# 5 kW servo motor, 176 mm flange

## Who and why
We sell servo amplifiers and want a matching motor, built for us under contract. Machine-tool and packaging builders will use it on feed axes and belt drives.

## Performance
- AC servo motor: 5 kW at 2,000 rpm, 2,500 rpm at most
- 23.9 N·m continuous, 71.6 N·m peak
- Cogging under 1 % of rated torque
- Rotor inertia 80 to 120 kg·cm², to suit our customers' loads
- 17-bit absolute position, with turns counted on the amplifier's battery
- No holding brake

## Fits
- Flange 176 mm square; four M12 bolts on a 200 mm circle, holes 13.5 mm
- Pilot 114.3 mm, 0/−0.025, 3 mm high
- Plain shaft 35 mm, +0.010/0, 75 mm usable, tip 79 mm from the mounting face
- Our cable plugs: MIL-DTL-5015, shell 24 for power and earth, shell 20 for the encoder
- Our amplifier: 200 to 230 V three-phase class, 28 A continuous, 84 A peak. It handles overload and emergency stop.

## Limits
- 230 mm behind the mounting face
- 160 mm from shaft axis to the top of the connectors; everything but them and their mounting within the flange square
- 26 kg

## Loads and life
- At the shaft tip: 2,060 N radial with 980 N axial
- Bearings: 20,000 h at 2,000 rpm under those loads

## Environment
- Air up to 40 °C, with coolant splash and dust: IP65, no fan
- Some customers bolt it to an oil-filled gearbox
- Bolted to an aluminium machine plate about 600 mm square
- Insulation class F

## Volume and cost
- 8,000 a year
- Factory cost €450 at most, encoder included
- Receptacles and encoder must be replaceable without opening the motor's main housing

The designer's answer:

## What the numbers ask for
23.9 N·m at 2,000 rpm is 5.0 kW. The peak is three times that, at three times the current, so the iron must not saturate early.

The rear bearing sits 146 mm behind the middle of the front pair, and the shaft tip 104.5 mm ahead of it. A 2,060 N pull therefore loads the front pair with 2,060 × 250.5/146 = 3,530 N and the rear bearing with 1,470 N. I put the front pair in the flange itself, so the larger load goes straight to the machine.

## Choices that set the layout

| Question | Taken | Alternative | Why it loses |
|---|---|---|---|
| Poles | 12 coils, 10 poles | 12 coils, 8 poles | 24 cogging steps a turn against 60; winding factor 0.866 against 0.933 |
| Winding | one coil per tooth | coils spread over many slots | crossing end turns stand further out; these reach only 15 mm past the stack |
| Stator iron | teeth and yoke separate | one-piece sheet | ready-wound flat-wire coils can't pass the slot mouths |
| Housing | extruded frame between two cast ends | one deep cast pot | costlier tool, and draft to machine out of a long bore |
| Encoder | unit on its own bearings | disc on the motor shaft | bearing play reaches the reading |

Cost settles two of these. The extrusion needs only a simple die and brings its screw ports with it. The tooth sheet is the slug of the yoke sheet, from one die. Separate strip for the teeth would add about 17 kg of steel a motor.

## Torque from a 102 mm stack
The stator is 160 mm outside with a 106.5 mm bore. The rotor is 105 mm over its band, so the air gap is 0.75 mm. Each phase has four coils of 11 turns in series. With about 0.95 T in the gap, torque at 28 A is 1.5 × 5 × 44 × 0.933 × (0.1065 × 0.102 × 0.95/5) × 28√2 = 25 N·m. At 84 A saturation leaves an estimated 72 N·m, which is hardly any margin.

Back voltage at 2,500 rpm is about 136 V between lines, under a supply of 200 V; the inductive drop at 84 A still has to be worked out. At 2,000 rpm the field alternates at 167 Hz, and 5.5 kg of 0.5 mm sheet lose about 5.5 × 4 × (167/50)^1.5 = 134 W at 1.5 T.

The wire is 5.9 × 1.1 mm, wound on edge: 28/6.49 = 4.3 A/mm². A phase has 12.2 m of it, or 0.045 Ω hot, so the three lose 3 × 28² × 0.045 = 106 W. Both losses leave through the yoke, which is shrunk into the frame, and then through the flange.

## A rotor that should not be light
The inertia band lets the core be solid steel. Core 57, magnets 29, rings 3 and the rest 9 give about 98 kg·cm². Buried magnets would need a lamination stack of their own and leak flux through its bridges.

Ten flats carry three magnets each, split lengthwise to limit eddy currents. At 2,500 rpm a 40 g magnet pulls with 133 N on 946 mm² of bond, or 0.14 MPa. The glass band is the second safeguard. The core is shrunk on with 0.06 mm and needs no key.

## Holding the shaft
The front bearing is a matched pair of 7208 B angular contact ball bearings, face to face, and locates the shaft. At 100 °C its aluminium bore opens about 80 × 11×10⁻⁶ × 80 = 0.07 mm more than the rings, so the fit alone can't hold them. A steel retainer stands 0.7 mm off the hub, as a pair may be 0.5 mm narrow, so that its four M6 screws clamp the rings and not the casting. A narrow pair also leaves a gap at the circlip, which a shim picked at assembly fills; the model shows a pair of full width, which needs none. The rear 6207 slides against a 140 N wave washer, as shaft and frame grow by different amounts. An O-ring in its seat stops it creeping.

Bending at the 35 mm step is 2,060 × 75/4,209 = 37 MPa nominal, and 34 MPa in the circlip groove. It reverses every turn: a notch factor of 4 makes 148 MPa, and C45 bears about 200.

A 90 mm bearing would push the retainer screws out to a circle of about 100 mm. Their 14 mm head recesses would then break through the edge of the 114.3 mm pilot. So the seat stays at 80 mm. A single 6208 in it would take 3,510 N radially, and 0.56 × 3,510 + 1.7 × 980 = 3,630 N on a rating of 32.5 kN gives (32.5/3.63)³ × 10⁶ turns, or 6,000 h at most. The pair costs more and makes the motor 19 mm longer. With the wave washer's 140 N added to the thrust, it carries 3,530 + 0.55 × 1,120 = 4,150 N. From a make that rates the pair at 59 kN, (59/4.15)³ × 10⁶ turns is about 24,000 h. The rear bearing's (25.5/1.47)³ × 10⁶ turns are about 43,000 h.

The pair has no shields. The shaft seal holds its grease in front, and behind it the retainer closes to 0.5 mm round the shaft's collar. How long that grease lasts, and that in the rear and encoder bearings, still has to be worked out, from the bearings' temperature in a loaded motor. The model has no way to renew it; if the pair's falls short, the flange needs a grease nipple and an outlet; the shielded bearings would need a longer-lasting grease.

## One encoder step is a micron
On a track of 20 mm radius, a 17-bit step is 2π × 20/131,072 = 0.96 µm. Ordinary bearing play would be many steps. So disc, sensor and lamp form a unit on two preloaded 6802 bearings, calibrated before fitting. It rides on the shaft's stub, clocked by a pin. A flat spring lets it follow the shaft but not turn.

## Getting the power in
Three 5.5 mm² leads run from the rear end turns through a lined window into a cast box. They and the earth lead have slack there, so the receptacle lifts out for soldering. The box stands on two bare lands, and toothed washers bond box and receptacle to earth. A short plugged harness serves the encoder receptacle.

O-rings close the frame's ends. Gaskets and bonded washers close the rest. The lip seal's spring side faces outward, toward gearbox oil.

## Materials and processes at 8,000 a year

| Pieces | Material | Process and what it asks |
|---|---|---|
| Frame | aluminium 6063-T6 | extruded, bored; constant section, M8 ports at core size |
| Front flange, rear bracket | aluminium A356 | gravity die cast for thick sections; 1.5 mm turning stock |
| Connector box, encoder cover, encoder base | aluminium A380 | die cast; thin drafted walls, milled seats |
| Laminations | M400-50A | nested stamping, bonded stacks |
| Bobbins, winding cap | PPS-GF40 | moulded; even walls |
| Lead grommet | PA6-GF30 V0 | moulded |
| Coils, links, star bar | enamelled copper | wound or bent, laser welded |
| Slot liners | aramid paper | die cut, folded |
| Shaft, rotor core | steel C45 | turned; shaft ground, core milled |
| Balance rings | brass C260 | blanked, bored |
| Bearing retainer | steel S355 | blanked, turned, tapped |
| Encoder hub | brass C360 | turned |
| Encoder coupling | stainless 301 | stamped from hard strip |
| Encoder board | FR4 | etched, placed |
| Box and cover gaskets | NBR | die cut |

Bearings, seals, magnets, band, receptacles, disc and chips are bought.

## Assembly and service
1. Slide bobbins and coils onto the teeth, weld the links, add the liners and drop the warm yoke over them.
2. Braze the leads, then cap, pot and varnish.
3. Heat the frame to 160 °C and lower the stator to its shoulder.
4. Fit the grommet, earth lead, box and power receptacle.
5. Build the rotor with all three bearings and the flange, and guide it in from the front.
6. Fit the shaft seal, rear bracket and encoder. Store the pole angle and close the cover.

The encoder comes off with one hub screw and two base screws. A puller has 5 mm in front of the rear bearing.

## Check against the brief

| Target | Verdict |
|---|---|
| 23.9 N·m, 5 kW, 2,500 rpm | to be tested; 25 N·m worked out |
| 71.6 N·m peak | to be tested; about 72, the thinnest margin here; a shortfall asks for a longer stack, and only 3 mm are free |
| Cogging under 1 % | to be tested; estimate under 0.5 % |
| Inertia 80 to 120 kg·cm² | met: about 98 |
| 17-bit absolute, turns counted | to be tested; of the turn counter, only the magnet is in the model yet, so its sensor and circuit must be added to the board |
| No brake | met |
| Flange, pilot, shaft, plugs | met: 176 square, 13.5 holes on 200; pilot 114.3 0/−0.025, 3 high; shaft 35 +0.010/0, 75 usable, tip at 79; shells 24 and 20, but you have yet to confirm pin layouts 24-10 and 20-29 |
| 200 V class, 28/84 A | to be tested with the torque |
| 230 mm behind the face | met: 227 |
| 160 mm above the axis | met: 142; the rest stays in the flange square |
| 26 kg | met: about 24 (housing 5.5, stator 8, rotor 8.5, rest 2) |
| 2,060 N with 980 N | met by shaft and bearings: 148 MPa at the shaft's notches against about 200; 3,530 + 0.52 × 1,120 = 4.1 kN on a front pair rated above 40 kN static; the flange's thin wall at the retainer screws is still to be calculated |
| 20,000 h at those loads | **missed** until the bearings' grease is shown to last; by load alone the front pair reaches about 24,000 h |
| IP65, gearbox oil kept out | to be tested |
| Class F in 40 °C air | to be tested on the 600 mm plate; coils estimated at 124 to 138 °C, limit 155 |
| Replaceable receptacles and encoder | met |
| €450 | not costed; extrusion and nested sheets serve it, but every piece must be priced before release |

Known weak spots:
- The bearings' grease may last less than 20,000 h.
- A 400 mm square plate is too small for the full rating; a lower one has to be worked out for it.
- There is no sensor in the winding; overload rests on the amplifier.
- Only 1.7 mm of metal separates the retainer screw holes from the bearing bore; its stress under 3,530 N is still to be calculated.
- With control power off, the turn count depends on its battery alone, so this is changed with control power on.

design.py (build123d, millimetres) builds the pieces and their assembly, and ends with product, the parts list, where each made piece names the folder of its shop programs. Its other words: bodies: what moves as one, the first standing still; joins: how the copies of a body hold; joints: a tree, each at 0 in the pose drawn; cables: drawn only; order: each copy with the way it comes from, and how far; show: about six seconds of the product at work; stands: false if it is held, hung or bolted down; mounted: what a wall, door or bench holds; in_place: wound, tied or threaded where it sits; carries: the load of its use; yearly: how many are made in a year; spec: the ratings, loads, sizes and flows of such a product; drives: what moves each axis; tools: tool points with their payload; tolerances: datums, sizes and fits that matter, by piece. Part 1 of 3:

FILE: design.py
"""AC servo motor, 5 kW at 2000 rpm, 176 mm flange, with a 17-bit absolute encoder and no brake.

Motor coordinates: z runs along the shaft from the mounting face to the encoder, and y points to the receptacles.
"""

import math
from functools import cache

from build123d import *


BOTTOM = (Align.CENTER, Align.CENTER, Align.MIN)
TOP = (Align.CENTER, Align.CENTER, Align.MAX)
LEAD_IN = 0.5  # chamfer of bores, spigots and seats
EDGE_BREAK = 0.3  # chamfer of the cut edges that a hand meets
SHUT_DRAFT = 3  # of the cap's skirt and the box's door, where the mould's halves shut on each other
TAPS = {3: (0.5, 3.4), 4: (0.7, 4.5), 6: (1, 6.6), 8: (1.25, 9)}  # thread: pitch, clearance hole
DRILL_POINT = 140
GASKET_T, GASKET_GAP, PAD_R = 1.5, 1.2, 4.3  # as cut, and as squeezed when the pads under the screws seat
SHELL_GASKET_T, SHELL_GASKET_GAP = 1, 0.8  # under the receptacles

# Front flange: 176 mm servo flange, pilot 114.3, four holes for M12 on a 200 circle
SIZE, CORNER_D, FLANGE_T = 176, 230, 18
HALF = SIZE / 2
PILOT_D, PILOT_H, PILOT_EDGE = 114.3, 3, 1.3
MOUNT_CIRCLE, MOUNT_D, MOUNT_ANGLE = 200, 13.5, 45
TIE_CIRCLE, TIE_ANGLE, TIE_M = 182, 30, 8  # the screws of both ends stand in a pinwheel
NOTCH_W, NOTCH_DEPTH = 19, 10.5
NOTCH_SILL_L = 12  # the edge of its floor is broken as far as a cutter gets between its walls
RETAINER_CIRCLE, RETAINER_M, SINK_D, SINK_DEPTH = 90, 6, 14, 7.2
RETAINER_COUNT, RETAINER_ANGLE = 4, 135
SEAL_D, SEAL_OD, SEAL_W = 40, 60, 8
SEAL_LIP_D = 54  # the step that the seal stops on
FRONT_SPIGOT_D, REAR_SPIGOT_D, SPIGOT_H, SPIGOT_WALL, SPIGOT_PLAY = 156, 160, 5, 4, 0.02
SPIGOT_BAND, FRAME_FIT = [0, 0.03], "H6"  # the spigots in the frame's bores keep the shaft square to the mounting face
FRONT_HUB_D, FRONT_WEB_Z, RIB_W, RIB_TOP, RIBS = 104, 8, 6, 14, 8
CAST_STOCK, CAST_DRAFT, POCKET_DRAFT, CAST_FILLET = 1.5, 1.5, 3, 3

# Bearings 7208 B, a matched pair in front, and 6207: bore, outside, width, outside of the inner ring, ball
FRONT_BEARING, REAR_BEARING, BALLS = (40, 80, 18, 52.6, 12.3), (35, 72, 17, 46.9, 11.1), 9
FRONT_BEARING_Z, REAR_BEARING_Z = 7.5, 163  # a puller's claws have 5 mm before the rear one
FRONT_BEARINGS_Z = FRONT_BEARING_Z, FRONT_BEARING_Z + FRONT_BEARING[2]
FRONT_BEARING_END, FRONT_SPIGOT_Z, FRONT_HUB_Z = FRONT_BEARINGS_Z[1] + FRONT_BEARING[2], FLANGE_T + SPIGOT_H, 40.65
RETAINER_LIP_D, RETAINER_RELIEF = 51, 1.2  # its lip keeps the grease in, 0.5 off the shaft's collar and clear of the inner ring
RETAINER_T, RETAINER_BORE, RETAINER_PILOT_D = 6.35, 70, FRONT_BEARING[1] + 0.2
RETAINER_Z = FRONT_HUB_Z + 0.7  # it stays off the hub, even if the pair is 0.5 narrow, so that its screws, at 4 N m, clamp the outer rings
RETAINER_DEPTH = FRONT_BEARING_END - RETAINER_Z
WAVE_H = 3
WAVE = (71.5, 61, 0.8, WAVE_H)  # outside, bore, strip, working height; free it stands 6 high, so it presses with 140 N
WAVE_Z = REAR_BEARING_Z + REAR_BEARING[2]
REAR_SEAT_D = REAR_BEARING[1] + 0.02  # H6: the outer ring slides as the shaft grows
CREEP_GROOVE_Z, CREEP_GROOVE_D, CREEP_GROOVE_W = 167, 75.4, 2.5  # for an O-ring that keeps it from creeping round in the warm seat
CLIP_T, CLIP_GROOVE_D, CLIP_GROOVE_W = 1.75, 37.5, 1.85  # DIN 471, 40 mm

# Frame
FRAME_END = 177
FLAT, SHOULDER, SHOULDER_DROP = 31, 57.5, 1.5  # each face is flat to 31 and falls away to its shoulders
SCALLOP, SCALLOP_R, SHOULDER_R = 58.5, 13, 2.5
BODY_SWING = 212  # a circle that clears the section
TOP_GROOVES, SIDE_GROOVES, GROOVE_W, GROOVE_DEPTH = (33, 41, 49), (27, 35), 4, 2.5  # underside as the top
EXTRUDED_BORE, PORT_D, TIE_DEPTH = 154.5, 6.8, 20  # the screw ports have the core size of M8
ORING_CORD, ORING_W, ORING_DEPTH = 2, 2.8, 1.55

# Rear bracket
BRACKET_END, BRACKET_EDGE, SEAM_W, SEAM_ANGLE = 187.5, 1.5, 1.2, 30
REAR_HUB_D, REAR_WEB_Z, SHAFT_HOLE_D = 84, 183, 21
REGISTER_OD, REGISTER_ID, REGISTER_H = 73.4, 66, 2.5  # centres the cover
COVER_CIRCLE, COVER_ANGLE, COVER_BOSS_D, COVER_BOSS_Z, COVER_TAP_DEPTH = 91, 45, 10, 169, 11

# Stator: 12 teeth with 11 turns each, two opposite pairs of coils in series a phase, in a star; class F
STACK_Z, STACK_L, SHEET_T = 53, 102, 0.5
LAYERS = round(STACK_L / SHEET_T)
STACK_END, STACK_MID = STACK_Z + STACK_L, STACK_Z + STACK_L / 2
STATOR_GRIP, STATOR_BAND = 0.25, [-0.04, 0.08]  # shrunk in with the frame at 160 C; the smallest yoke still grips at 110 C
STATOR_OD, STATOR_BORE, YOKE_ID = REAR_SPIGOT_D + STATOR_GRIP, 106.5, 146.5
TEETH, TOOTH_W, TOOTH_ROOT, TOOTH_TIP, TOOTH_GRIP = 12, 14, 55.5, 74, 0.02  # the warmed yoke drops over the teeth
BRIDGE_T, BRIDGE_W = 0.6, 5  # the bridges hold the teeth together, and saturate
TOOTH_PITCH = 360 / TEETH
FIRST_TOOTH = 105  # a slot then lies under the connector box
BOBBIN_WALL, BOBBIN_PLAY, BOBBIN_END_PLAY, BOBBIN_DRAFT, BOBBIN_RIM = 0.85, 0.12, 0.4, 0.5, 14.4
BOBBIN_FILLET = 0.4  # in all its inside corners; the wire's own edges, R0.5, clear it and are drawn square
CREEPAGE = 2.5  # IEC 60664-1, 250 V: each bobbin's tube stands so far over its coil
WIRE_W, WIRE_T, TURNS, TURN_PITCH = 5.9, 1.1, 11, 1.2  # enamelled flat wire, wound on edge
COIL_R, COIL_STRAIGHT, TAIL_END = 11.3, STACK_L + 1, 179
COIL_H = (TURNS - 0.5) * TURN_PITCH + WIRE_T
COIL_FOOT = TOOTH_ROOT + BOBBIN_WALL
COIL_TOP = COIL_FOOT + COIL_H
LINER_T, LINER_RIM, LINER_WING = 0.25, 3.5, 13.5
LINK_W, LINK_T, LINK_BEND, LINK_LAP, LINK_KNEE = 5.5, 1.2, 3, 7, 65
LINK_Z = TAIL_END - LINK_W / 2
CAP_WALL, CAP_DRAFT, CAP_END, CAP_STEP_Z, CAP_RIM_Z = 1.4, 1, 181, 170.6, 171  # the cap over all joints of the winding
CAP_SKIRT_D, CAP_D, CAP_BORE, CAP_NOTCH_W, RESIN_Z = 159, 149, 103, 32, 171.5
CAP_FILLET = CAP_WALL / 2
LEAD_R, LEAD_Z, LEAD_PASS_Z = 75, 166.5, 161.5  # the phase leads run round the end turns, inside the cap's skirt

# Rotor: ten poles on a solid core; with this width and crown of the magnets, cogging is under 0.5% of the rated torque
POLES, MAGNETS_IN_ROW, MAGNET_W, MAGNET_SEAT, CROWN, CROWN_R = 10, 3, 28, 45.5, 52.2, 32
MAGNET_PITCH, MAGNET_PLAY = STACK_L / MAGNETS_IN_ROW, 0.2
MAGNET_L = MAGNET_PITCH - MAGNET_PLAY
BAND_T = 0.3
CORE_OD, CORE_BORE, POCKET_W = 100, 45, MAGNET_W + MAGNET_PLAY
RING_OD, RING_ID, RING_T, RING_GRIP = 103, 80, 2.66, 0.09
CORE_Z, CORE_END = STACK_Z - RING_T, STACK_END + RING_T

# Shaft: plain end of 35 +0.010/0, 75 long
SHAFT_D, SHAFT_OUT, SHAFT_USABLE, TIP_CHAMFER, CENTRE_D = 35, 79, 75, 1, 4
LAND_Z = SHAFT_USABLE - SHAFT_OUT
JOURNAL_GRIP, CORE_GRIP, LAND_PLAY = 0.015, 0.06, 0.05  # k5 journals; the core's shrink fit holds sixty times the peak torque
COLLAR_D, NECK_D, STUB_D, STUB_PLAY = 50, 20, 10, 0.02
STUB_Z, SHAFT_END, STUB_TAP_DEPTH, STUB_CENTRE_D = 185, 201, 8, 6  # the rear centre stands clear of its thread
PIN_D, PIN_L, PIN_Z, PIN_TIP, PIN_HOLE_DEPTH, PIN_GRIP = 2, 6, 187, 7.3, 4.5, 0.02  # clocks the encoder to the poles

# Connector box, about the power receptacle's axis on top of the frame: height, front, rear, half width
POWER_Z, POWER_TOP = 150.5, 142
RECESS = 2  # the box is located in a shallow recess, which hides its gasket
BOX_FOOT, BOX_TOP = GASKET_GAP - RECESS, 29.2
BOX_ROWS = ((BOX_FOOT, -36, 24.5, 23.2), (15, -34.3, 23.7, 22.85), (BOX_TOP, -31, 23, 22.5))
BOX_R, BOX_EDGE, RECESS_PLAY = 2.5, 0.8, 0.2
BOX_ROOM, BOX_BOSS_R, BOX_LUG_TOP, BOX_WALL, BOX_TAP_DEPTH = 19, 3.6, 3.5, 3, 8
BOX_SCREWS = [(x, y) for x in (-9, 9) for y in (13.8, -13.8)]
BOX_LAND_X, BOX_LAND_L, BOX_LAND_Y, BOX_LAND_W, BOX_LAND_STOCK = -0.5, 33, 14.7, 9.6, 0.4  # two bare lands on the bare recess seat and earth the box
BOX_AISLE, BOX_DOOR_L, BOX_DOOR_W, BOX_DOOR_H, BOX_DOOR_R = 9.4, 9.6, 28, 23, 2  # room for the leads' slack
BOX_CORE_AT, BOX_CORE_D, BOX_CORE_TOP = (19.2, 18.4), 4.6, 17  # the rear corners are cored from below
EARTH_AT = (-3, 4)  # a driver reaches it through the box
LEAD_SLOT_X, LEAD_SLOT_L, LEAD_SLOT_W, LEAD_SLOT_R = 11.5, 16, 14, 4  # way for the phase leads
GROMMET_WALL, GROMMET_LIP, GROMMET_LIP_T, GROMMET_PLAY = 0.8, 0.9, 1, 0.12
DIE_DRAFT_IN = 2

# Receptacles to MIL-DTL-5015: base, hole spacing, base thickness, height over the base, thread, bore, rear diameter
POWER_SHELL = (44.4, 34.9, 3.4, 20.6, 38.1, 34, 34)  # shell 24, 1 1/2-18 UNEF
SIGNAL_SHELL = (38.1, 29.4, 3.2, 19, 31.75, 28, 27)  # shell 20, 1 1/4-18 UNEF
SHELL_PITCH, SHELL_REAR, INSERT_FACE, CUP_L = 25.4 / 18, 6, 3, 6
POWER_PIN, SIGNAL_PIN = (3.6, 5.6, 4.2, 3), (1.6, 2.4, 1.4, 6.5)  # size 8 and 16: pin, cup, bore of the cup, tip under the rim
POWER_PIN_R, POWER_PIN_ANGLES = 9, (150, 90, 30, -30, -90, -150)  # U, V, W, earth; these others and the middle place are empty
SIGNAL_RINGS = ((10.5, 11), (5.2, 6))  # radius and number of pins
SIGNAL_Z, SIGNAL_TOP = 207.5, 81.5

# Encoder cover
COVER_Z, COVER_END = BRACKET_END + GASKET_GAP, 227
COVER_R, COVER_WALL, COVER_EDGE, COVER_DRAFT = 40, 3, 3, 1.5
TOWER_HALF, TOWER_ROOF, TOWER_EDGE, TOWER_STOCK = 20, 5, 1, 0.4
TOWER_TOP = SIGNAL_TOP - SIGNAL_SHELL[3] - SIGNAL_SHELL[2] - SHELL_GASKET_GAP
TOWER_HOLE = SIGNAL_SHELL[6] + 1
COVER_LUG_R, COVER_LUG_T = 5.5, 4.5

# Encoder: a unit on two preloaded 6802 bearings of its own, set and calibrated before it is fitted. It rides on the shaft's stub, and a
# flat spring coupling holds it against turning, so that the motor's play and growth move disc and sensor together
ENCODER_BEARING, ENCODER_BEARINGS_Z, ENCODER_GRIP, ENCODER_SEAT_PLAY = (15, 24, 5, 17.9, 2.4), (190, 197), 0.01, 0.02
ENCODER_WAVE_Z, ENCODER_SHOULDER_Z = (z + ENCODER_BEARING[2] for z in ENCODER_BEARINGS_Z)
ENCODER_WAVE = (23.8, 21.2, 0.2, ENCODER_BEARINGS_Z[1] - ENCODER_WAVE_Z)  # free it stands 3.2 high, so it presses with 15 N
COUPLING_Z, COUPLING_T, COUPLING_OD, COUPLING_ID = 191, 0.3, 44, 33
ARM_AT, ARM_W, ARM_ROOT, ARM_LUG_W, EYE_AT, EYE_D = 24, 1.6, 12, 6, 14, 7
BASE_SCREWS = [(EYE_AT, ARM_AT), (EYE_AT, -ARM_AT)]  # into the rear bracket; they aren't opposite, so the unit goes on one way only
COUPLING_SCREWS = [(ARM_AT, EYE_AT), (-ARM_AT, EYE_AT)]  # into the encoder's base
BASE_Z, BASE_D, BASE_T, BASE_BOSS_D, BASE_LIP_D, BASE_PAD_TOP, BASE_STOCK = 192, 64, 2.5, 30, 22, 197, 0.5
BASE_BOSS_Z, BASE_BOSS_END, BASE_PAD_Z, DRIVER_WAY = ENCODER_BEARINGS_Z[0] - LEAD_IN, ENCODER_SHOULDER_Z + 1.2, COUPLING_Z + COUPLING_T, 8.4
POST_CIRCLE, POST_ANGLES, POST_D, POST_TAP_DEPTH = 57, (100, 210, 330), 6.8, 6  # unevenly spaced, so the board goes on one way only
HUB_SHOULDER_D, HUB_FLANGE_D, HUB_FLANGE_T, HUB_NOTCH_W, HUB_NOTCH_DEPTH = 17, 21, 1.5, PIN_D + 0.05, 3.5
DISC_Z, DISC_D, DISC_BORE, DISC_T, DISC_PLAY, TRACK_R = 204, 46, 14, 1.1, 0.2, 20  # the disc is centred on the running hub within its play, then cured
COUNTER_Z, COUNTER_D, COUNTER_BORE, COUNTER_T = 206, 12, 8, 3
HUB_END, GLUE_PLAY = COUNTER_Z + COUNTER_T + 0.5, 0.05
LAMP_Z, LAMP_D, LAMP_H, LAMP_BOSS_D, LAMP_BOSS_TOP, LAMP_SLOT = 197, 4.7, 6, 8.5, 201, 4
LAMP_LEG_GAP, LAMP_LEG_DROP, LAMP_LEG_L = 2.54, 1.2, 7
BOARD_Z, BOARD_D, BOARD_BORE, BOARD_T, BOARD_HOLE = 206.6, 66, 15, 1.6, 3.2  # the board is set over the tracks within its holes' play
BOARD_TOP = BOARD_Z + BOARD_T
SENSOR_W, SENSOR_T = 4, 0.9
HARNESS_AT, HARNESS_WAYS, LAMP_SOCKET_AT, LAMP_WAYS = (0, -26), 8, (22, 14), 2
GH_PITCH, GH_DEPTH, GH_H, GH_WALL, GH_PLUG_H = 1.25, 4.25, 4.2, 0.6, 5.7  # JST GH


def tan(degrees):
    return math.tan(math.radians(degrees))


def polar(radius, degrees):
    return radius * math.cos(math.radians(degrees)), radius * math.sin(math.radians(degrees))


def around(circle, count, first):
    return [polar(circle / 2, first + k * 360 / count) for k in range(count)]


def corners(spacing):
    return [(x * spacing / 2, y * spacing / 2) for x, y in ((1, 1), (-1, 1), (-1, -1), (1, -1))]


def turned(points, rounds=()):
    """The body of revolution about z with this outline of (diameter, z); rounds lists (corner, radius)."""
    with BuildPart() as body:
        with BuildSketch(Plane.XZ) as section:
            with BuildLine():
                Polyline(*[(d / 2, z) for d, z in points], close=True)
            make_face()
            for (d, z), radius in rounds:
                fillet(section.vertices().sort_by_distance((d / 2, z))[0], radius)
        revolve(axis=Axis.Z)
    return body.part


def drilled_depth(thread, depth):
    """A blind hole runs three pitches past its thread; this is to the drill's point."""
    pitch = TAPS[thread][0]
    return depth + 3 * pitch + (thread - pitch) / 2 / tan(DRILL_POINT / 2)


def tapped(thread, depth):
    """A blind tapped hole from z = 0 downward."""
    pitch = TAPS[thread][0]
    core, floor = thread - pitch, -depth - 3 * pitch
    return turned([(0, 0), (thread, 0), (thread, -depth), (core, -depth), (core, floor), (0, -drilled_depth(thread, depth))])


TIES = around(TIE_CIRCLE, 4, TIE_ANGLE)
RETAINER_SCREWS = around(RETAINER_CIRCLE, RETAINER_COUNT, RETAINER_ANGLE)
COVER_SCREWS = around(COVER_CIRCLE, 4, COVER_ANGLE)
POSTS = [polar(POST_CIRCLE / 2, angle) for angle in POST_ANGLES]
MOUNT_HOLES = around(MOUNT_CIRCLE, 4, MOUNT_ANGLE)


def spokes(places, width, length):
    """A round-ended bar from each place, away from the axis."""
    with BuildSketch() as bars:
        for x, y in places:
            with Locations(Location((x, y), math.degrees(math.atan2(y, x))) * Pos(length / 2, 0)):
                SlotCenterToCenter(length, width)
    return bars.sketch


# ---------------------------------------------------------------- housing


def flange_inset(z):
    """The flange's edge is drafted from the rear face."""
    return (FLANGE_T - z) * tan(CAST_DRAFT)


def flange_outline(z):
    inset = flange_inset(z)
    with BuildSketch(Plane.XY.offset(z)) as outline:
        Rectangle(SIZE - 2 * inset, SIZE - 2 * inset)
        Circle(CORNER_D / 2 - inset, mode=Mode.INTERSECT)
    return outline.sketch


def ring_pocket(inner, outer, floor, mouth):
    """A drafted ring pocket with a filleted floor; inner and outer are its diameters at the mouth."""
    lean = abs(mouth - floor) * tan(POCKET_DRAFT)
    with BuildPart() as pocket:
        with BuildSketch(Plane.XZ) as section:
            with BuildLine():
                Polyline((inner / 2, mouth), (inner / 2 + lean, floor), (outer / 2 - lean, floor), (outer / 2, mouth), close=True)
            make_face()
            fillet([v for v in section.vertices() if abs(v.Y - floor) < 0.01], CAST_FILLET)
        revolve(axis=Axis.Z)
    return pocket.part


@cache
def flange_casting():
    """The flange as it leaves the gravity die, with stock on all that is turned."""
    s, lean = CAST_STOCK, 2 * tan(POCKET_DRAFT)
    back, spigot_top, hub_top = FLANGE_T + s, FRONT_SPIGOT_Z + s, FRONT_HUB_Z + s
    spigot_id, bore = FRONT_SPIGOT_D - 2 * SPIGOT_WALL, FRONT_BEARING[1] - 2 * s
    with BuildPart() as casting:
        loft([flange_outline(-s), flange_outline(back)], ruled=True)
        add(turned([(0, -s), (PILOT_D + 2 * s + PILOT_H * lean, -s), (PILOT_D + 2 * s, -PILOT_H - s), (0, -PILOT_H - s)]))
        add(turned([(0, back), (FRONT_SPIGOT_D + 2 * s + SPIGOT_H * lean, back), (FRONT_SPIGOT_D + 2 * s, spigot_top), (0, spigot_top)]))
        with BuildPart(mode=Mode.SUBTRACT):  # saves metal round the hub, and is crossed by ribs
            add(ring_pocket(FRONT_HUB_D, spigot_id, FRONT_WEB_Z, spigot_top))
            with BuildSketch(Plane.XY.offset(FRONT_WEB_Z)):
                with PolarLocations((FRONT_HUB_D + spigot_id) / 4, RIBS):
                    Rectangle((spigot_id - FRONT_HUB_D) / 2 + 2, RIB_W)
            extrude(amount=RIB_TOP - FRONT_WEB_Z, taper=POCKET_DRAFT, mode=Mode.SUBTRACT)
        # the hub stands out past the spigot, round the second bearing
        add(turned([(0, spigot_top), (FRONT_HUB_D, spigot_top), (FRONT_HUB_D - (hub_top - spigot_top) * lean, hub_top), (0, hub_top)]))
        step, throat = FRONT_BEARING_Z + s, SEAL_LIP_D - 2 * s
        add(turned([(0, hub_top), (bore, hub_top), (bore - (hub_top - step) * lean, step), (throat - 1, step),
                    (throat, -PILOT_H - s), (0, -PILOT_H - s)]), mode=Mode.SUBTRACT)
    return casting.part


# Turned outlines as (diameter, z), each in the way the tool runs
FLANGE_FRONT = [(0, -PILOT_H), (PILOT_D - 2 * PILOT_EDGE, -PILOT_H), (PILOT_D, PILOT_EDGE - PILOT_H), (PILOT_D, 0), (CORNER_D + 4, 0)]
FLANGE_SEAL_BORE = [(SEAL_OD + 2 * LEAD_IN, -PILOT_H), (SEAL_OD, 2 * LEAD_IN - PILOT_H), (SEAL_OD, SEAL_W - PILOT_H), (SEAL_LIP_D, SEAL_W - PILOT_H)]
FLANGE_REAR = [(0, FRONT_HUB_Z), (FRONT_HUB_D + 4, FRONT_HUB_Z), (FRONT_HUB_D + 4, FRONT_SPIGOT_Z),
               (FRONT_SPIGOT_D - SPIGOT_PLAY - 2 * LEAD_IN, FRONT_SPIGOT_Z), (FRONT_SPIGOT_D - SPIGOT_PLAY, FRONT_SPIGOT_Z - LEAD_IN),
               (FRONT_SPIGOT_D - SPIGOT_PLAY, FLANGE_T), (CORNER_D + 4, FLANGE_T)]
FLANGE_BEARING_BORE = [(FRONT_BEARING[1] + 2 * LEAD_IN, FRONT_HUB_Z), (FRONT_BEARING[1], FRONT_HUB_Z - LEAD_IN), (FRONT_BEARING[1], FRONT_BEARING_Z),
                       (RETAINER_BORE, FRONT_BEARING_Z), (RETAINER_BORE, FRONT_BEARING_Z - 0.5), (SEAL_LIP_D, FRONT_BEARING_Z - 0.5), (SEAL_LIP_D, SEAL_W - PILOT_H)]


NOTCH_MOUTH, NOTCH_SILL = HALF - flange_inset(0) - EDGE_BREAK, HALF - flange_inset(NOTCH_DEPTH)
NOTCH_PLACES = [Rot(0, 0, 90 * k) * Pos(0, TIES[0][1]) for k in range(4)]


def flange_notches():
    """Notches for the heads of the front screws, open to the edge, with the corners of their mouths broken."""
    with BuildSketch() as notches:
        with Locations(*NOTCH_PLACES):
            with Locations((TIES[0][0] + NOTCH_W / 2, 0)):
                SlotCenterToCenter(NOTCH_W, NOTCH_W)
            with Locations((NOTCH_MOUTH + NOTCH_W / 2, 0)):
                RegularPolygon(NOTCH_W, 4)
    return notches.sketch


def face_rim(body, z):
    """The outer edges of the body's largest face on the level z."""
    return body.faces().filter_by(Plane.XY).filter_by_position(Axis.Z, z - 0.01, z + 0.01).sort_by(SortBy.AREA)[-1].outer_wire().edges()


def make_front_flange():
    with BuildPart() as flange:
        add(flange_casting())
        add(turned(FLANGE_FRONT + FLANGE_REAR[::-1]), mode=Mode.INTERSECT)
        add(turned([(0, -PILOT_H), *FLANGE_SEAL_BORE[:-1], *FLANGE_BEARING_BORE[::-1], (0, FRONT_HUB_Z)]), mode=Mode.SUBTRACT)
        with Locations(*MOUNT_HOLES):
            Hole(MOUNT_D / 2)
            Cone(MOUNT_D / 2 + LEAD_IN, MOUNT_D / 2, LEAD_IN, align=BOTTOM, mode=Mode.SUBTRACT)
        with Locations(*[(x, y, FLANGE_T) for x, y in MOUNT_HOLES]):
            Cone(MOUNT_D / 2, MOUNT_D / 2 + EDGE_BREAK, EDGE_BREAK, align=TOP, mode=Mode.SUBTRACT)
        extrude(flange_notches(), amount=NOTCH_DEPTH, dir=(0, 0, 1), mode=Mode.SUBTRACT)
        chamfer(face_rim(flange, 0) + face_rim(flange, FLANGE_T), EDGE_BREAK)
        with BuildSketch(Plane.XY.offset(NOTCH_DEPTH)):
            with Locations(*[place * Pos(NOTCH_SILL + EDGE_BREAK, 0) for place in NOTCH_PLACES]):
                SlotCenterToCenter(NOTCH_SILL_L, 4 * EDGE_BREAK, rotation=90)
        extrude(amount=1.5 * EDGE_BREAK, taper=45, mode=Mode.SUBTRACT)
        with Locations(*TIES):
            Hole(TAPS[TIE_M][1] / 2)
        with Locations(*[(x, y, -PILOT_H) for x, y in RETAINER_SCREWS]):
            Cylinder(SINK_D / 2, SINK_DEPTH, align=BOTTOM, mode=Mode.SUBTRACT)
            Cone(SINK_D / 2 + LEAD_IN, SINK_D / 2, LEAD_IN, align=BOTTOM, mode=Mode.SUBTRACT)
        with Locations(*RETAINER_SCREWS):
            Hole(TAPS[RETAINER_M][1] / 2)
    return flange.part


def body_outline():
    """Outline of frame and rear bracket: the scallops let a key reach the mounting bolts."""
    shoulder = HALF - SHOULDER_DROP
    quarter = [(HALF, FLAT), (shoulder, SHOULDER), (SCALLOP, SCALLOP), (SHOULDER, shoulder), (FLAT, HALF)]
    with BuildSketch() as outline:
        Polygon(*[Vector(p).rotate(Axis.Z, 90 * k) for k in range(4) for p in quarter], align=None)
        fillet([v for v in outline.vertices() if abs(abs(v.X) - SCALLOP) < 0.01], SCALLOP_R)
        fillet([v for v in outline.vertices() if abs(max(abs(v.X), abs(v.Y)) - shoulder) < 0.01], SHOULDER_R)
    return outline.sketch


def frame_section():
    """The extruded section, with its grooves and four screw ports."""
    with BuildSketch() as section:
        add(body_outline())
        with Locations(*[(a * x, b * HALF) for x in TOP_GROOVES for a in (1, -1) for b in (1, -1)]):
            RectangleRounded(GROOVE_W, 2 * GROOVE_DEPTH, 0.6, mode=Mode.SUBTRACT)
        with Locations(*[(a * HALF, b * y) for y in SIDE_GROOVES for a in (1, -1) for b in (1, -1)]):
            RectangleRounded(2 * GROOVE_DEPTH, GROOVE_W, 0.6, mode=Mode.SUBTRACT)
        Circle(EXTRUDED_BORE / 2, mode=Mode.SUBTRACT)
        with Locations(*TIES):
            Circle(PORT_D / 2, mode=Mode.SUBTRACT)
    return section.sketch


FRAME_FRONT_BORE = [(FRONT_SPIGOT_D + 2 * ORING_W, FLANGE_T), (FRONT_SPIGOT_D + 2 * ORING_W, FLANGE_T + ORING_DEPTH), (FRONT_SPIGOT_D + 2 * LEAD_IN, FLANGE_T + ORING_DEPTH),
                    (FRONT_SPIGOT_D, FLANGE_T + ORING_DEPTH + LEAD_IN), (FRONT_SPIGOT_D, STACK_Z)]
FRAME_REAR_BORE = [(REAR_SPIGOT_D + 2 * ORING_W, FRAME_END), (REAR_SPIGOT_D + 2 * ORING_W, FRAME_END - ORING_DEPTH), (REAR_SPIGOT_D + 2 * LEAD_IN, FRAME_END - ORING_DEPTH),
                   (REAR_SPIGOT_D, FRAME_END - ORING_DEPTH - LEAD_IN), (REAR_SPIGOT_D, STACK_Z)]
BOX_PLANE = Plane((0, HALF, POWER_Z), x_dir=(0, 0, 1), z_dir=(0, 1, 0))


def box_outline(row, grow=0):
    z, front, rear, half = row
    with BuildSketch() as outline:
        with Locations(((front + rear) / 2, 0)):
            RectangleRounded(rear - front + 2 * grow, 2 * (half + grow), BOX_R + grow)
    return outline.sketch


def make_frame():
    """The spigots' seats really get their last cut after the stator is shrunk in, true to its bore"""
    with BuildPart() as frame:
        with BuildSketch(Plane.XY.offset(FLANGE_T)):
            add(frame_section())
        extrude(amount=FRAME_END - FLANGE_T)
        chamfer(face_rim(frame, FLANGE_T) + face_rim(frame, FRAME_END), EDGE_BREAK)
        add(turned([(0, FLANGE_T), *FRAME_FRONT_BORE, *FRAME_REAR_BORE[::-1], (0, FRAME_END)]), mode=Mode.SUBTRACT)
        with Locations(*[(x, y, z) for x, y in TIES for z in (FLANGE_T, FRAME_END - TIE_DEPTH)]):
            Cylinder(TIE_M / 2, TIE_DEPTH, align=BOTTOM, mode=Mode.SUBTRACT)
        with BuildSketch(BOX_PLANE):
            add(box_outline(BOX_ROWS[0], RECESS_PLAY))
        extrude(amount=-RECESS, mode=Mode.SUBTRACT)
        with BuildSketch(BOX_PLANE):
            with Locations((LEAD_SLOT_X, 0)):
                RectangleRounded(LEAD_SLOT_W, LEAD_SLOT_L, LEAD_SLOT_R)
            with Locations(*BOX_SCREWS, EARTH_AT):
                Circle(4 / 2)
        extrude(amount=-HALF / 4, mode=Mode.SUBTRACT)
    return frame.part


@cache
def bracket_casting():
    """The rear bracket as it leaves the gravity die, with stock on all that is turned."""
    s, lean = CAST_STOCK, 2 * tan(POCKET_DRAFT)
    face, spigot_top, hub_top, rim = FRAME_END - s, FRAME_END - SPIGOT_H - s, REAR_BEARING_Z - s, BRACKET_END + REGISTER_H
    spigot_id, bore, floor, throat = REAR_SPIGOT_D - 2 * SPIGOT_WALL, REAR_SEAT_D - 2 * s, WAVE_Z + WAVE_H - s, SHAFT_HOLE_D - 2 * s
    with BuildPart() as casting:
        with BuildSketch(Plane.XY.offset(FRAME_END + SEAM_W)) as outline:
            add(body_outline())
        extrude(amount=BRACKET_END - FRAME_END - SEAM_W, taper=CAST_DRAFT)
        fillet(casting.edges().group_by(Axis.Z)[-1], BRACKET_EDGE)
        extrude(outline.sketch, amount=-SEAM_W - s, taper=SEAM_ANGLE)  # the groove along the seam with the frame
        add(turned([(REGISTER_ID - 1, BRACKET_END), (REGISTER_OD, BRACKET_END), (REGISTER_OD - 1, rim), (REGISTER_ID, rim)]))
        with BuildSketch(Plane.XY.offset(BRACKET_END)):  # pads for the encoder's coupling
            add(spokes(BASE_SCREWS, EYE_D + 1, 3))
        extrude(amount=COUPLING_Z + BASE_STOCK - BRACKET_END, taper=POCKET_DRAFT)
        add(turned([(0, face), (REAR_SPIGOT_D + 2 * s + SPIGOT_H * lean, face), (REAR_SPIGOT_D + 2 * s, spigot_top),
                    (REAR_HUB_D + 2, spigot_top), (REAR_HUB_D + 2, hub_top), (0, hub_top)]))
        add(ring_pocket(REAR_HUB_D, spigot_id + 1, REAR_WEB_Z, hub_top), mode=Mode.SUBTRACT)  # room for the end turns and their links
        with BuildSketch(Plane.XY.offset(REAR_WEB_Z + 1)):  # bosses for the cover's screws
            with Locations(*COVER_SCREWS):
                Circle(COVER_BOSS_D / 2)
        extrude(amount=COVER_BOSS_Z - REAR_WEB_Z - 1, taper=POCKET_DRAFT)
        add(turned([(0, hub_top), (bore, hub_top), (bore - (floor - hub_top) * lean, floor), (throat - 1, floor), (throat, rim), (0, rim)]), mode=Mode.SUBTRACT)
    return casting.part


BRACKET_FRONT = [(0, REAR_BEARING_Z), (COVER_CIRCLE + COVER_BOSS_D + 4, REAR_BEARING_Z), (COVER_CIRCLE + COVER_BOSS_D + 4, FRAME_END - SPIGOT_H),
                 (REAR_SPIGOT_D - SPIGOT_PLAY - 2 * LEAD_IN, FRAME_END - SPIGOT_H), (REAR_SPIGOT_D - SPIGOT_PLAY, FRAME_END - SPIGOT_H + LEAD_IN),
                 (REAR_SPIGOT_D - SPIGOT_PLAY, FRAME_END), (BODY_SWING, FRAME_END)]
BRACKET_BEARING_BORE = [(REAR_SEAT_D + 2 * LEAD_IN, REAR_BEARING_Z), (REAR_SEAT_D, REAR_BEARING_Z + LEAD_IN), (REAR_SEAT_D, WAVE_Z + WAVE_H),
                        (SHAFT_HOLE_D, WAVE_Z + WAVE_H), (SHAFT_HOLE_D, BRACKET_END)]


def make_rear_bracket():
    with BuildPart() as bracket:
        add(bracket_casting())
        add(turned([*BRACKET_FRONT, (BODY_SWING, COUPLING_Z), (0, COUPLING_Z)]), mode=Mode.INTERSECT)
        add(turned([(0, REAR_BEARING_Z), *BRACKET_BEARING_BORE, (0, BRACKET_END)]), mode=Mode.SUBTRACT)
        with Locations((0, 0, CREEP_GROOVE_Z)):
            Cylinder(CREEP_GROOVE_D / 2, CREEP_GROOVE_W, align=BOTTOM, mode=Mode.SUBTRACT)
        with Locations(*[(x, y, BRACKET_END) for x, y in TIES]):
            Hole(TAPS[TIE_M][1] / 2)
        with Locations(*[(x, y, COUPLING_Z) for x, y in BASE_SCREWS]):
            Hole(3 / 2)
        with Locations(*[(x, y, BRACKET_END) for x, y in COVER_SCREWS]):
            add(tapped(4, COVER_TAP_DEPTH), mode=Mode.SUBTRACT)
    return bracket.part


def retainer_flat():
    with BuildSketch() as flat:
        Circle(FRONT_HUB_D / 2)
        Circle(RETAINER_LIP_D / 2, mode=Mode.SUBTRACT)
    return flat.sketch


RETAINER_RECESS = [(RETAINER_PILOT_D + 0.6, 0), (RETAINER_PILOT_D, 0.3), (RETAINER_PILOT_D, RETAINER_DEPTH),
                   (RETAINER_BORE, RETAINER_DEPTH), (RETAINER_BORE, RETAINER_DEPTH + RETAINER_RELIEF)]


def make_bearing_retainer():
    with BuildPart() as retainer:
        extrude(retainer_flat(), amount=RETAINER_T)
        add(turned([(0, 0), *RETAINER_RECESS, (0, RETAINER_DEPTH + RETAINER_RELIEF)]), mode=Mode.SUBTRACT)
        with Locations(*RETAINER_SCREWS):
            Hole(RETAINER_M / 2)
    return retainer.part


@cache
def box_skin():
    with BuildPart() as skin:
        for row in BOX_ROWS:
            with BuildSketch(Plane.XY.offset(row[0])):
                add(box_outline(row))
        loft()
        fillet(skin.edges().group_by(Axis.Z)[-1], BOX_EDGE)
    return skin.part


@cache
def box_room():
    """The room under the receptacle, with a boss in each corner; it is drawn from above."""
    with BuildPart() as room:
        for z in (BOX_TOP, BOX_LUG_TOP):
            lean = (BOX_TOP - z) * tan(DIE_DRAFT_IN)
            with BuildSketch(Plane.XY.offset(z)) as section:
                Rectangle(2 * (BOX_ROOM - lean), 2 * (BOX_ROOM - lean))
                with Locations(*corners(POWER_SHELL[1])):
                    Circle(BOX_BOSS_R + lean, mode=Mode.SUBTRACT)
                fillet(section.vertices(), 1.2)
        loft(ruled=True)
    return room.part


def box_window():
    """The aisle in the box's floor, over the grommet and the earth lug; the floor behind it holds the grommet's lip down."""
    front, rear = BOX_ROWS[0][1] + BOX_WALL + 0.5, LEAD_SLOT_X + (LEAD_SLOT_W - GROMMET_WALL) / 2
    with BuildSketch() as window:
        with Locations(((front + rear) / 2, 0)):
            RectangleRounded(rear - front, 2 * BOX_AISLE, 1.5)
    return window.sketch


@cache
def box_underside():
    """What is drawn from below: the window, the hollow behind the sloping front, the door between, four screw holes and two cores."""
    front, back = BOX_ROWS[0][1] + BOX_WALL, -BOX_ROOM - BOX_WALL
    with BuildPart() as hollow:
        with BuildSketch(Plane.XY.offset(BOX_FOOT)):
            add(box_window())
        extrude(amount=BOX_LUG_TOP - BOX_FOOT, taper=2 * DIE_DRAFT_IN)
        with Locations(*[(x, y, BOX_LUG_TOP) for x, y in BOX_SCREWS]):
            Cone(TAPS[4][1] / 2 + 0.35, TAPS[4][1] / 2, BOX_LUG_TOP + RECESS + BOX_LAND_STOCK, align=TOP)
        for z, start, lean in ((BOX_FOOT, front, 0), (BOX_TOP - BOX_WALL, BOX_ROWS[2][1] + BOX_WALL, 1)):
            with BuildSketch(Plane.XY.offset(z)):
                with Locations(((start + back + 1 - lean) / 2, 0)):
                    RectangleRounded(back + 1 - lean - start, 2 * (BOX_ROWS[0][3] - BOX_WALL - lean), 1.5)
        loft(ruled=True)
        with BuildSketch(Plane.XY.offset(BOX_FOOT)):
            with Locations((back, 0)):
                RectangleRounded(BOX_DOOR_L, BOX_DOOR_W, BOX_DOOR_R)
        extrude(amount=BOX_DOOR_H - BOX_FOOT, taper=SHUT_DRAFT)
        with BuildSketch(Plane.XY.offset(BOX_FOOT)):
            with Locations(BOX_CORE_AT, (BOX_CORE_AT[0], -BOX_CORE_AT[1])):
                Circle(BOX_CORE_D / 2)
        extrude(amount=BOX_CORE_TOP - BOX_FOOT, taper=DIE_DRAFT_IN + 0.5)
    return hollow.part


@cache
def box_casting():
    with BuildPart() as casting:
        add(box_skin())
        with BuildSketch(Plane.XY.offset(BOX_FOOT)):
            with Locations((BOX_LAND_X, BOX_LAND_Y), (BOX_LAND_X, -BOX_LAND_Y)):
                RectangleRounded(BOX_LAND_L, BOX_LAND_W, 2)
        extrude(amount=-GASKET_GAP - BOX_LAND_STOCK, taper=2 * DIE_DRAFT_IN)
        add([box_room(), box_underside()], mode=Mode.SUBTRACT)
        with Locations(*[(x, y, BOX_TOP) for x, y in corners(POWER_SHELL[1])]):  # cored leads for the tap drill
            Cone(0.9, 1.25, BOX_TAP_DEPTH - 0.5, align=TOP, mode=Mode.SUBTRACT)
    return casting.part


def make_connector_box():
    with BuildPart() as box:
        add(box_casting())
        split(bisect_by=Plane.XY.offset(-RECESS), keep=Keep.TOP)
        with Locations(*[(x, y, BOX_TOP) for x, y in corners(POWER_SHELL[1])]):
            add(tapped(3, BOX_TAP_DEPTH), mode=Mode.SUBTRACT)
    return box.part


def box_gasket_flat():
    _, front, rear, half = BOX_ROWS[0]
    with BuildSketch() as flat:
        add(box_outline(BOX_ROWS[0]))
        with Locations(((front + rear) / 2, 0)):
            RectangleRounded(rear - front - 2 * BOX_WALL, 2 * (half - BOX_WALL), 1, mode=Mode.SUBTRACT)
    return flat.sketch


def make_box_gasket():
    with BuildPart() as gasket:
        extrude(box_gasket_flat(), amount=GASKET_T)
    return gasket.part


def grommet_prism(inset, top, height, taper):
    """The lead window's outline, set in, from z = top downward."""
    with BuildPart() as prism:
        with BuildSketch(Plane.XY.offset(top)):
            RectangleRounded(LEAD_SLOT_W - 2 * inset, LEAD_SLOT_L - 2 * inset, LEAD_SLOT_R - inset)
        extrude(amount=-height, taper=taper)
    return prism.part


def grommet_hollow():
    return grommet_prism(GROMMET_PLAY + GROMMET_WALL, GROMMET_LIP_T, 12, BOBBIN_DRAFT)


def make_lead_grommet():
    """It lines the frame's window down to the bore; its lip lies on the recess at z = 0, under the box."""
    with BuildPart() as grommet:
        add(grommet_prism(GROMMET_PLAY, 0, 10, BOBBIN_DRAFT))
        add(grommet_prism(-GROMMET_LIP, GROMMET_LIP_T, GROMMET_LIP_T, 0))
        add(grommet_hollow(), mode=Mode.SUBTRACT)
        with Locations((0, 0, RECESS - HALF)):
            Cylinder(REAR_SPIGOT_D / 2 + 0.3, 2 * LEAD_SLOT_W, rotation=(0, 90, 0), mode=Mode.SUBTRACT)
    return grommet.part


def keyhole(radius, half, top, length, edge, tower_edge):
    """A drafted drum with the tower on it, from the cover's mouth; its far edges are rounded."""
    with BuildPart() as drum:
        with BuildSketch(Plane.XY.offset(COVER_Z)):
            Circle(radius)
        extrude(amount=length, taper=COVER_DRAFT)
        fillet(drum.edges().group_by(Axis.Z)[-1], edge)
    with BuildPart() as body:
        with BuildSketch(Plane.XY.offset(COVER_Z)):
            RectangleRounded(2 * half, top, 2.5, align=(Align.CENTER, Align.MIN))
        extrude(amount=length, taper=COVER_DRAFT)
        fillet(body.edges().group_by(Axis.Z)[-1], tower_edge)
        add(drum.part)
    return body.part


COVER_L = COVER_END - COVER_Z
TOWER_CAST = TOWER_TOP + TOWER_STOCK + COVER_L * tan(COVER_DRAFT)  # its top is cast with draft and milled flat
TOWER_PLANE = Plane((0, TOWER_TOP, SIGNAL_Z), x_dir=(0, 0, 1), z_dir=(0, 1, 0))


@cache
def cover_room():
    return keyhole(COVER_R - COVER_WALL, TOWER_HALF - COVER_WALL + 0.4, TOWER_TOP - TOWER_ROOF + 0.5, COVER_L - COVER_WALL, 1.5, TOWER_EDGE)


def cover_lugs():
    with BuildSketch() as lugs:
        with PolarLocations(COVER_CIRCLE / 2 - COVER_LUG_R, 4, COVER_ANGLE):
            SlotCenterToCenter(2 * COVER_LUG_R, 2 * COVER_LUG_R)
    return lugs.sketch


def cover_screw_holes():
    with BuildPart() as holes:
        with Locations(*[(x, y, BRACKET_END) for x, y in COVER_SCREWS]):
            Cone(TAPS[4][1] / 2, TAPS[4][1] / 2 + 0.4, GASKET_GAP + COVER_LUG_T, align=BOTTOM)
    return holes.part


@cache
def cover_skin():
    with BuildPart() as skin:
        with BuildSketch(Plane.XY.offset(COVER_Z)):
            add(cover_lugs())
        extrude(amount=COVER_LUG_T, taper=POCKET_DRAFT)
        add(keyhole(COVER_R, TOWER_HALF, TOWER_CAST, COVER_L, COVER_EDGE, TOWER_EDGE))
        with Locations(*[(x, y, BRACKET_END) for x, y in COVER_SCREWS]):
            Cone(PAD_R - 0.1, PAD_R, GASKET_GAP, align=BOTTOM)
        add(cover_screw_holes(), mode=Mode.SUBTRACT)
    return skin.part


def make_encoder_cover():
    with BuildPart() as cover:
        add(cover_skin())
        add(cover_room(), mode=Mode.SUBTRACT)
        split(bisect_by=TOWER_PLANE, keep=Keep.BOTTOM)
        with BuildSketch(TOWER_PLANE):
            Circle(TOWER_HOLE / 2)
            with Locations(*corners(SIGNAL_SHELL[1])):
                Circle(3 / 2)
        extrude(amount=-TOWER_ROOF - 2, mode=Mode.SUBTRACT)
    return cover.part


def cover_gasket_flat():
    with BuildSketch() as flat:
        Circle(COVER_R + 0.2)
        RectangleRounded(2 * TOWER_HALF + 0.4, TOWER_TOP, 2, align=(Align.CENTER, Align.MIN))
        Circle(COVER_R - COVER_WALL, mode=Mode.SUBTRACT)
        RectangleRounded(2 * (TOWER_HALF - COVER_WALL), TOWER_TOP - TOWER_ROOF, 2, align=(Align.CENTER, Align.MIN), mode=Mode.SUBTRACT)
    return flat.sketch


def make_cover_gasket():
    with BuildPart() as gasket:
        extrude(cover_gasket_flat(), amount=GASKET_T)
    return gasket.part


# ---------------------------------------------------------------- stator


def tooth_flat():
    """The inner sheet: twelve teeth that hang together at the bore, so that ready coils slide on from outside."""
    bridge = STATOR_BORE / 2 + BRIDGE_T
    with BuildSketch() as flat:
        RegularPolygon(TOOTH_ROOT, TEETH, major_radius=False, rotation=TOOTH_PITCH / 2)
        with PolarLocations(TOOTH_ROOT - 1, TEETH):
            Rectangle(TOOTH_TIP + TOOTH_GRIP - TOOTH_ROOT + 1, TOOTH_W, align=(Align.MIN, Align.CENTER))
        with PolarLocations(bridge, TEETH, TOOTH_PITCH / 2):
            RectangleRounded(8, BRIDGE_W, 0.8, align=(Align.MIN, Align.CENTER), mode=Mode.SUBTRACT)
        Circle(STATOR_BORE / 2, mode=Mode.SUBTRACT)
    return flat.sketch


def yoke_flat():
    """The outer sheet, with a notch that grips each tooth; the inner sheet is what falls out of it."""
    with BuildSketch() as flat:
        Circle(STATOR_OD / 2)
        Circle(YOKE_ID / 2, mode=Mode.SUBTRACT)
        with PolarLocations(TOOTH_TIP, TEETH):
            Rectangle(4, TOOTH_W + 2 * TOOTH_GRIP, align=(Align.MAX, Align.CENTER), mode=Mode.SUBTRACT)
    return flat.sketch


def make_tooth_lamination():
    with BuildPart() as sheet:
        extrude(tooth_flat(), amount=SHEET_T)
    return sheet.part


def make_yoke_lamination():
    with BuildPart() as sheet:
        extrude(yoke_flat(), amount=SHEET_T)
    return sheet.part


BOBBIN_H = BOBBIN_WALL + COIL_H + CREEPAGE
BOBBIN_LEAN = BOBBIN_H * tan(BOBBIN_DRAFT)
BOBBIN_INSIDE = TOOTH_W / 2 + BOBBIN_PLAY + BOBBIN_LEAN  # half width at the flange


def bobbin_hollow():
    """The window for the tooth and the two cored noses."""
    window = STACK_L + 2 * (BOBBIN_END_PLAY + BOBBIN_LEAN)
    with BuildPart() as hollow:
        with BuildSketch():
            RectangleRounded(window, 2 * BOBBIN_INSIDE, BOBBIN_FILLET + BOBBIN_LEAN)
        extrude(amount=BOBBIN_H, taper=BOBBIN_DRAFT)
        for z, lean in ((0, 0), (BOBBIN_H, BOBBIN_LEAN)):
            with BuildSketch(Plane.XY.offset(z)) as section:
                with Locations((COIL_STRAIGHT / 2, 0)):
                    Circle(BOBBIN_INSIDE - lean)
                Rectangle(window + 2 * (BOBBIN_WALL + lean), 4 * BOBBIN_INSIDE, mode=Mode.SUBTRACT)
                fillet(section.vertices().group_by(Axis.X)[0], BOBBIN_FILLET + BOBBIN_LEAN - lean)
        nose = loft(ruled=True)
        mirror(nose, about=Plane.YZ)
    return hollow.part


def make_bobbin():
    """x runs along the tooth, z outward from its root."""
    with BuildPart() as bobbin:
        for z, lean in ((0, 0), (BOBBIN_H, BOBBIN_LEAN)):
            with BuildSketch(Plane.XY.offset(z)):
                SlotCenterToCenter(COIL_STRAIGHT, 2 * (BOBBIN_INSIDE + BOBBIN_WALL - lean))
        loft(ruled=True)
        with BuildSketch():
            SlotCenterToCenter(COIL_STRAIGHT, 2 * BOBBIN_RIM)
        extrude(amount=BOBBIN_WALL)
        fillet(bobbin.faces().filter_by(Plane.XY).sort_by(Axis.Z)[1].inner_wires()[0].edges(), BOBBIN_FILLET)
        add(bobbin_hollow(), mode=Mode.SUBTRACT)
    return bobbin.part


TAIL_X = TAIL_END - STACK_MID


def make_coil():
    """Eleven turns that climb half a pitch in each end; both tails stand out at +x, the inner one at +y."""
    with BuildPart() as end_turn:
        with BuildLine():
            Helix(TURN_PITCH, TURN_PITCH / 2, COIL_R, center=(0, 0, WIRE_T / 2))
        with BuildSketch(Plane.XZ):
            with Locations((COIL_R, WIRE_T / 2)):
                Rectangle(WIRE_W, WIRE_T)
        sweep(is_frenet=True)
    half, last = COIL_STRAIGHT / 2, 2 * TURNS - 1
    lengths = []
    for k in range(last + 1):
        side, z = (-1) ** k, k * TURN_PITCH / 2
        rear = TAIL_X if k in (0, last) else half
        lengths.append(Solid.make_box(half + rear, WIRE_W, WIRE_T, Plane((-half, side * COIL_R - WIRE_W / 2, z))))
        if k < last:
            lengths.append(Location((-side * half, 0, z), (0, 0, side * 90)) * end_turn.part.solid())
    with BuildPart() as coil:
        add(lengths)
    return coil.part


TAIL_EDGE, COIL_EDGE = COIL_R - WIRE_W / 2, COIL_R + WIRE_W / 2
LINER_L, LINER_ROOF = STACK_L + 2 * LINER_RIM, WIRE_W - LINER_T


def make_slot_liner():
    """One on each side of a coil: its roof lies between coil and yoke, and its wing, on y = 0, between the phases."""
    t = LINER_T
    with BuildPart() as liner:
        with BuildSketch(Plane.YZ) as section:
            with Locations((t, t)):
                Rectangle(LINER_ROOF + 2 * t, LINER_WING + 2 * t, align=(Align.MAX, Align.MAX))
            fillet(section.vertices().group_by(Axis.Y)[-1].sort_by(Axis.X)[-1], 2 * t)
            RectangleRounded(2 * LINER_ROOF, 2 * LINER_WING, t, align=(Align.MAX, Align.MAX), mode=Mode.SUBTRACT)
        extrude(amount=LINER_L / 2, both=True)
    return liner.part


def on_tooth(k, x, y):
    """A point of the tooth that lies k pitches on."""
    return tuple(Vector(x, y).rotate(Axis.Z, k * TOOTH_PITCH))[:2]


def knee(x):
    """Where a bar along one tooth turns to the next."""
    return x, x * tan(TOOTH_PITCH / 2)


# A phase runs in at the outer tail of its first coil, by an inner link to the second, by a coil link to the inner tail of the seventh,
# by an outer link to the eighth, and from its inner tail to the star bar. The other two phases begin four and eight teeth on.
LINK_OUTER, LINK_INNER, STAR_AT = COIL_TOP - WIRE_T - LINK_T / 2, COIL_FOOT + WIRE_T + LINK_T / 2, COIL_FOOT - LINK_T / 2

INNER_LINK_PATH = [(LINK_INNER, -COIL_EDGE), knee(LINK_INNER), on_tooth(1, LINK_INNER, -TAIL_EDGE)]
OUTER_LINK_PATH = [(LINK_OUTER, TAIL_EDGE), knee(LINK_OUTER), on_tooth(1, LINK_OUTER, COIL_EDGE)]
LINK_PATH = [(LINK_OUTER, TAIL_EDGE), (LINK_OUTER, TAIL_EDGE + LINK_LAP), *[polar(LINK_KNEE, (k + 0.5) * TOOTH_PITCH) for k in (1, 2, 3)],
             on_tooth(5, LINK_INNER, -TAIL_EDGE - LINK_LAP), on_tooth(5, LINK_INNER, -TAIL_EDGE)]
STAR_PATH = [on_tooth(k, STAR_AT, y) for k in range(9) for y in ((0,) if k % 4 else (-TAIL_EDGE - LINK_LAP, 0))]
PHASES = range(0, TEETH, 4)


def bus_bar(path):
    with BuildPart() as bar:
        with BuildLine():
            FilletPolyline(*path, radius=LINK_BEND)
        with BuildSketch(Plane.XZ.offset(-path[0][1])):
            with Locations((path[0][0], 0)):
                Rectangle(LINK_T, LINK_W)
        sweep()
    return bar.part


def make_inner_link():
    return bus_bar(INNER_LINK_PATH)


def make_coil_link():
    return bus_bar(LINK_PATH)


def make_outer_link():
    return bus_bar(OUTER_LINK_PATH)


def make_star_bar():
    return bus_bar(STAR_PATH)


def bar_at(tooth):
    """The place of a link or the star bar that begins at this tooth."""
    return Pos(0, 0, LINK_Z) * Rot(0, 0, FIRST_TOOTH + tooth * TOOTH_PITCH)


def cap_lean(height, draft=CAP_DRAFT):
    return 2 * height * tan(draft)


CAP_FLOOR_Z, CAP_LEDGE_Z = CAP_END - CAP_WALL, CAP_STEP_Z - CAP_WALL
CAP_OUTSIDE = [(CAP_SKIRT_D, STACK_END), (CAP_SKIRT_D - cap_lean(CAP_STEP_Z - STACK_END, SHUT_DRAFT), CAP_STEP_Z), (CAP_D, CAP_STEP_Z), (CAP_D - cap_lean(CAP_END - CAP_STEP_Z), CAP_END),
               (CAP_BORE + cap_lean(CAP_END - CAP_RIM_Z), CAP_END), (CAP_BORE, CAP_RIM_Z)]
CAP_INSIDE = [(CAP_OUTSIDE[5][0] + 2 * CAP_WALL, CAP_RIM_Z), (CAP_OUTSIDE[4][0] + 2 * CAP_WALL, CAP_FLOOR_Z), (CAP_OUTSIDE[3][0] - 2 * CAP_WALL, CAP_FLOOR_Z),
              (CAP_D - 2 * CAP_WALL, CAP_LEDGE_Z), (CAP_OUTSIDE[1][0] - 2 * CAP_WALL, CAP_LEDGE_Z), (CAP_SKIRT_D - 2 * CAP_WALL, STACK_END)]
CAP_ROUND = CAP_FILLET + CAP_WALL  # the wall stays even round each corner
CAP_OUTSIDE_ROUNDS = list(zip(CAP_OUTSIDE[1:], (CAP_ROUND, CAP_FILLET, CAP_ROUND, CAP_ROUND)))
CAP_INSIDE_ROUNDS = list(zip(CAP_INSIDE[1:], (CAP_FILLET, CAP_FILLET, CAP_ROUND, CAP_FILLET)))


def cap_room():
    return turned([(0, CAP_RIM_Z), *CAP_INSIDE, (0, STACK_END)], CAP_INSIDE_ROUNDS)


def make_winding_cap():
    """It stands on the yoke: its trough takes the links, and its skirt covers the leads' joints."""
    with BuildPart() as cap:
        add(turned(CAP_OUTSIDE + CAP_INSIDE, CAP_OUTSIDE_ROUNDS + CAP_INSIDE_ROUNDS))
        with BuildSketch(Plane.XY.offset(STACK_END)):  # way out for the leads, which lie back in it while the stator goes into the frame
            with Locations((0, CAP_D / 2 + LEAD_IN)):
                Rectangle(CAP_NOTCH_W, CAP_SKIRT_D - CAP_D, align=(Align.CENTER, Align.MIN))
        extrude(amount=CAP_END - STACK_END, taper=-CAP_DRAFT, mode=Mode.SUBTRACT)
    return cap.part


def make_potting():
    """The resin in the cap's trough, round tails, links and star bar."""
    with BuildPart() as resin:
        add(cap_room())
        split(bisect_by=Plane.XY.offset(RESIN_Z), keep=Keep.TOP)
        with BuildSketch(Plane.XY.offset(RESIN_Z)):
            with PolarLocations(0, TEETH, FIRST_TOOTH):
                with Locations((COIL_FOOT + WIRE_T / 2, -COIL_R), (COIL_TOP - WIRE_T / 2, COIL_R)):
                    Rectangle(WIRE_T, WIRE_W)
        extrude(amount=TAIL_END - RESIN_Z, mode=Mode.SUBTRACT)
        for path, teeth in ((INNER_LINK_PATH, PHASES), (LINK_PATH, [k + 1 for k in PHASES]), (OUTER_LINK_PATH, [k + 6 for k in PHASES]), (STAR_PATH, [3])):
            with Locations(*[bar_at(tooth) for tooth in teeth]):
                add(bus_bar(path), mode=Mode.SUBTRACT)
    return resin.part


# ---------------------------------------------------------------- rotor

LAND_D, FRONT_JOURNAL_D, REAR_JOURNAL_D = SEAL_D - LAND_PLAY, FRONT_BEARING[0] + JOURNAL_GRIP, REAR_BEARING[0] + JOURNAL_GRIP
CORE_SEAT_D, STUB_SEAT_D, NECK_Z = CORE_BORE + CORE_GRIP, STUB_D - STUB_PLAY, WAVE_Z + LEAD_IN
CLIP_Z = FRONT_BEARING_Z - CLIP_GROOVE_W
SHAFT_FRONT = [(SHAFT_D - 2 * TIP_CHAMFER, -SHAFT_OUT), (SHAFT_D, TIP_CHAMFER - SHAFT_OUT), (SHAFT_D, LAND_Z), (LAND_D - 2 * LEAD_IN, LAND_Z), (LAND_D, LAND_Z + 2 * LEAD_IN),
               (LAND_D, CLIP_Z), (FRONT_JOURNAL_D, FRONT_BEARING_Z), (FRONT_JOURNAL_D, FRONT_BEARING_END), (COLLAR_D, FRONT_BEARING_END), (COLLAR_D, CORE_Z)]
SHAFT_REAR = [(STUB_SEAT_D - 2 * LEAD_IN, SHAFT_END), (STUB_SEAT_D, SHAFT_END - LEAD_IN), (STUB_SEAT_D, STUB_Z), (NECK_D, STUB_Z), (NECK_D, NECK_Z),
              (REAR_JOURNAL_D - 2 * LEAD_IN, NECK_Z), (REAR_JOURNAL_D, WAVE_Z), (REAR_JOURNAL_D, REAR_BEARING_Z),
              (CORE_SEAT_D - 2 * LEAD_IN, REAR_BEARING_Z), (CORE_SEAT_D, REAR_BEARING_Z - 2 * LEAD_IN), (CORE_SEAT_D, CORE_Z), (COLLAR_D, CORE_Z)]
CENTRE_DEPTH, STUB_CENTRE_DEPTH = (d / 2 / tan(30) for d in (CENTRE_D, STUB_CENTRE_D))
PIN_HOLE_D = PIN_D - PIN_GRIP
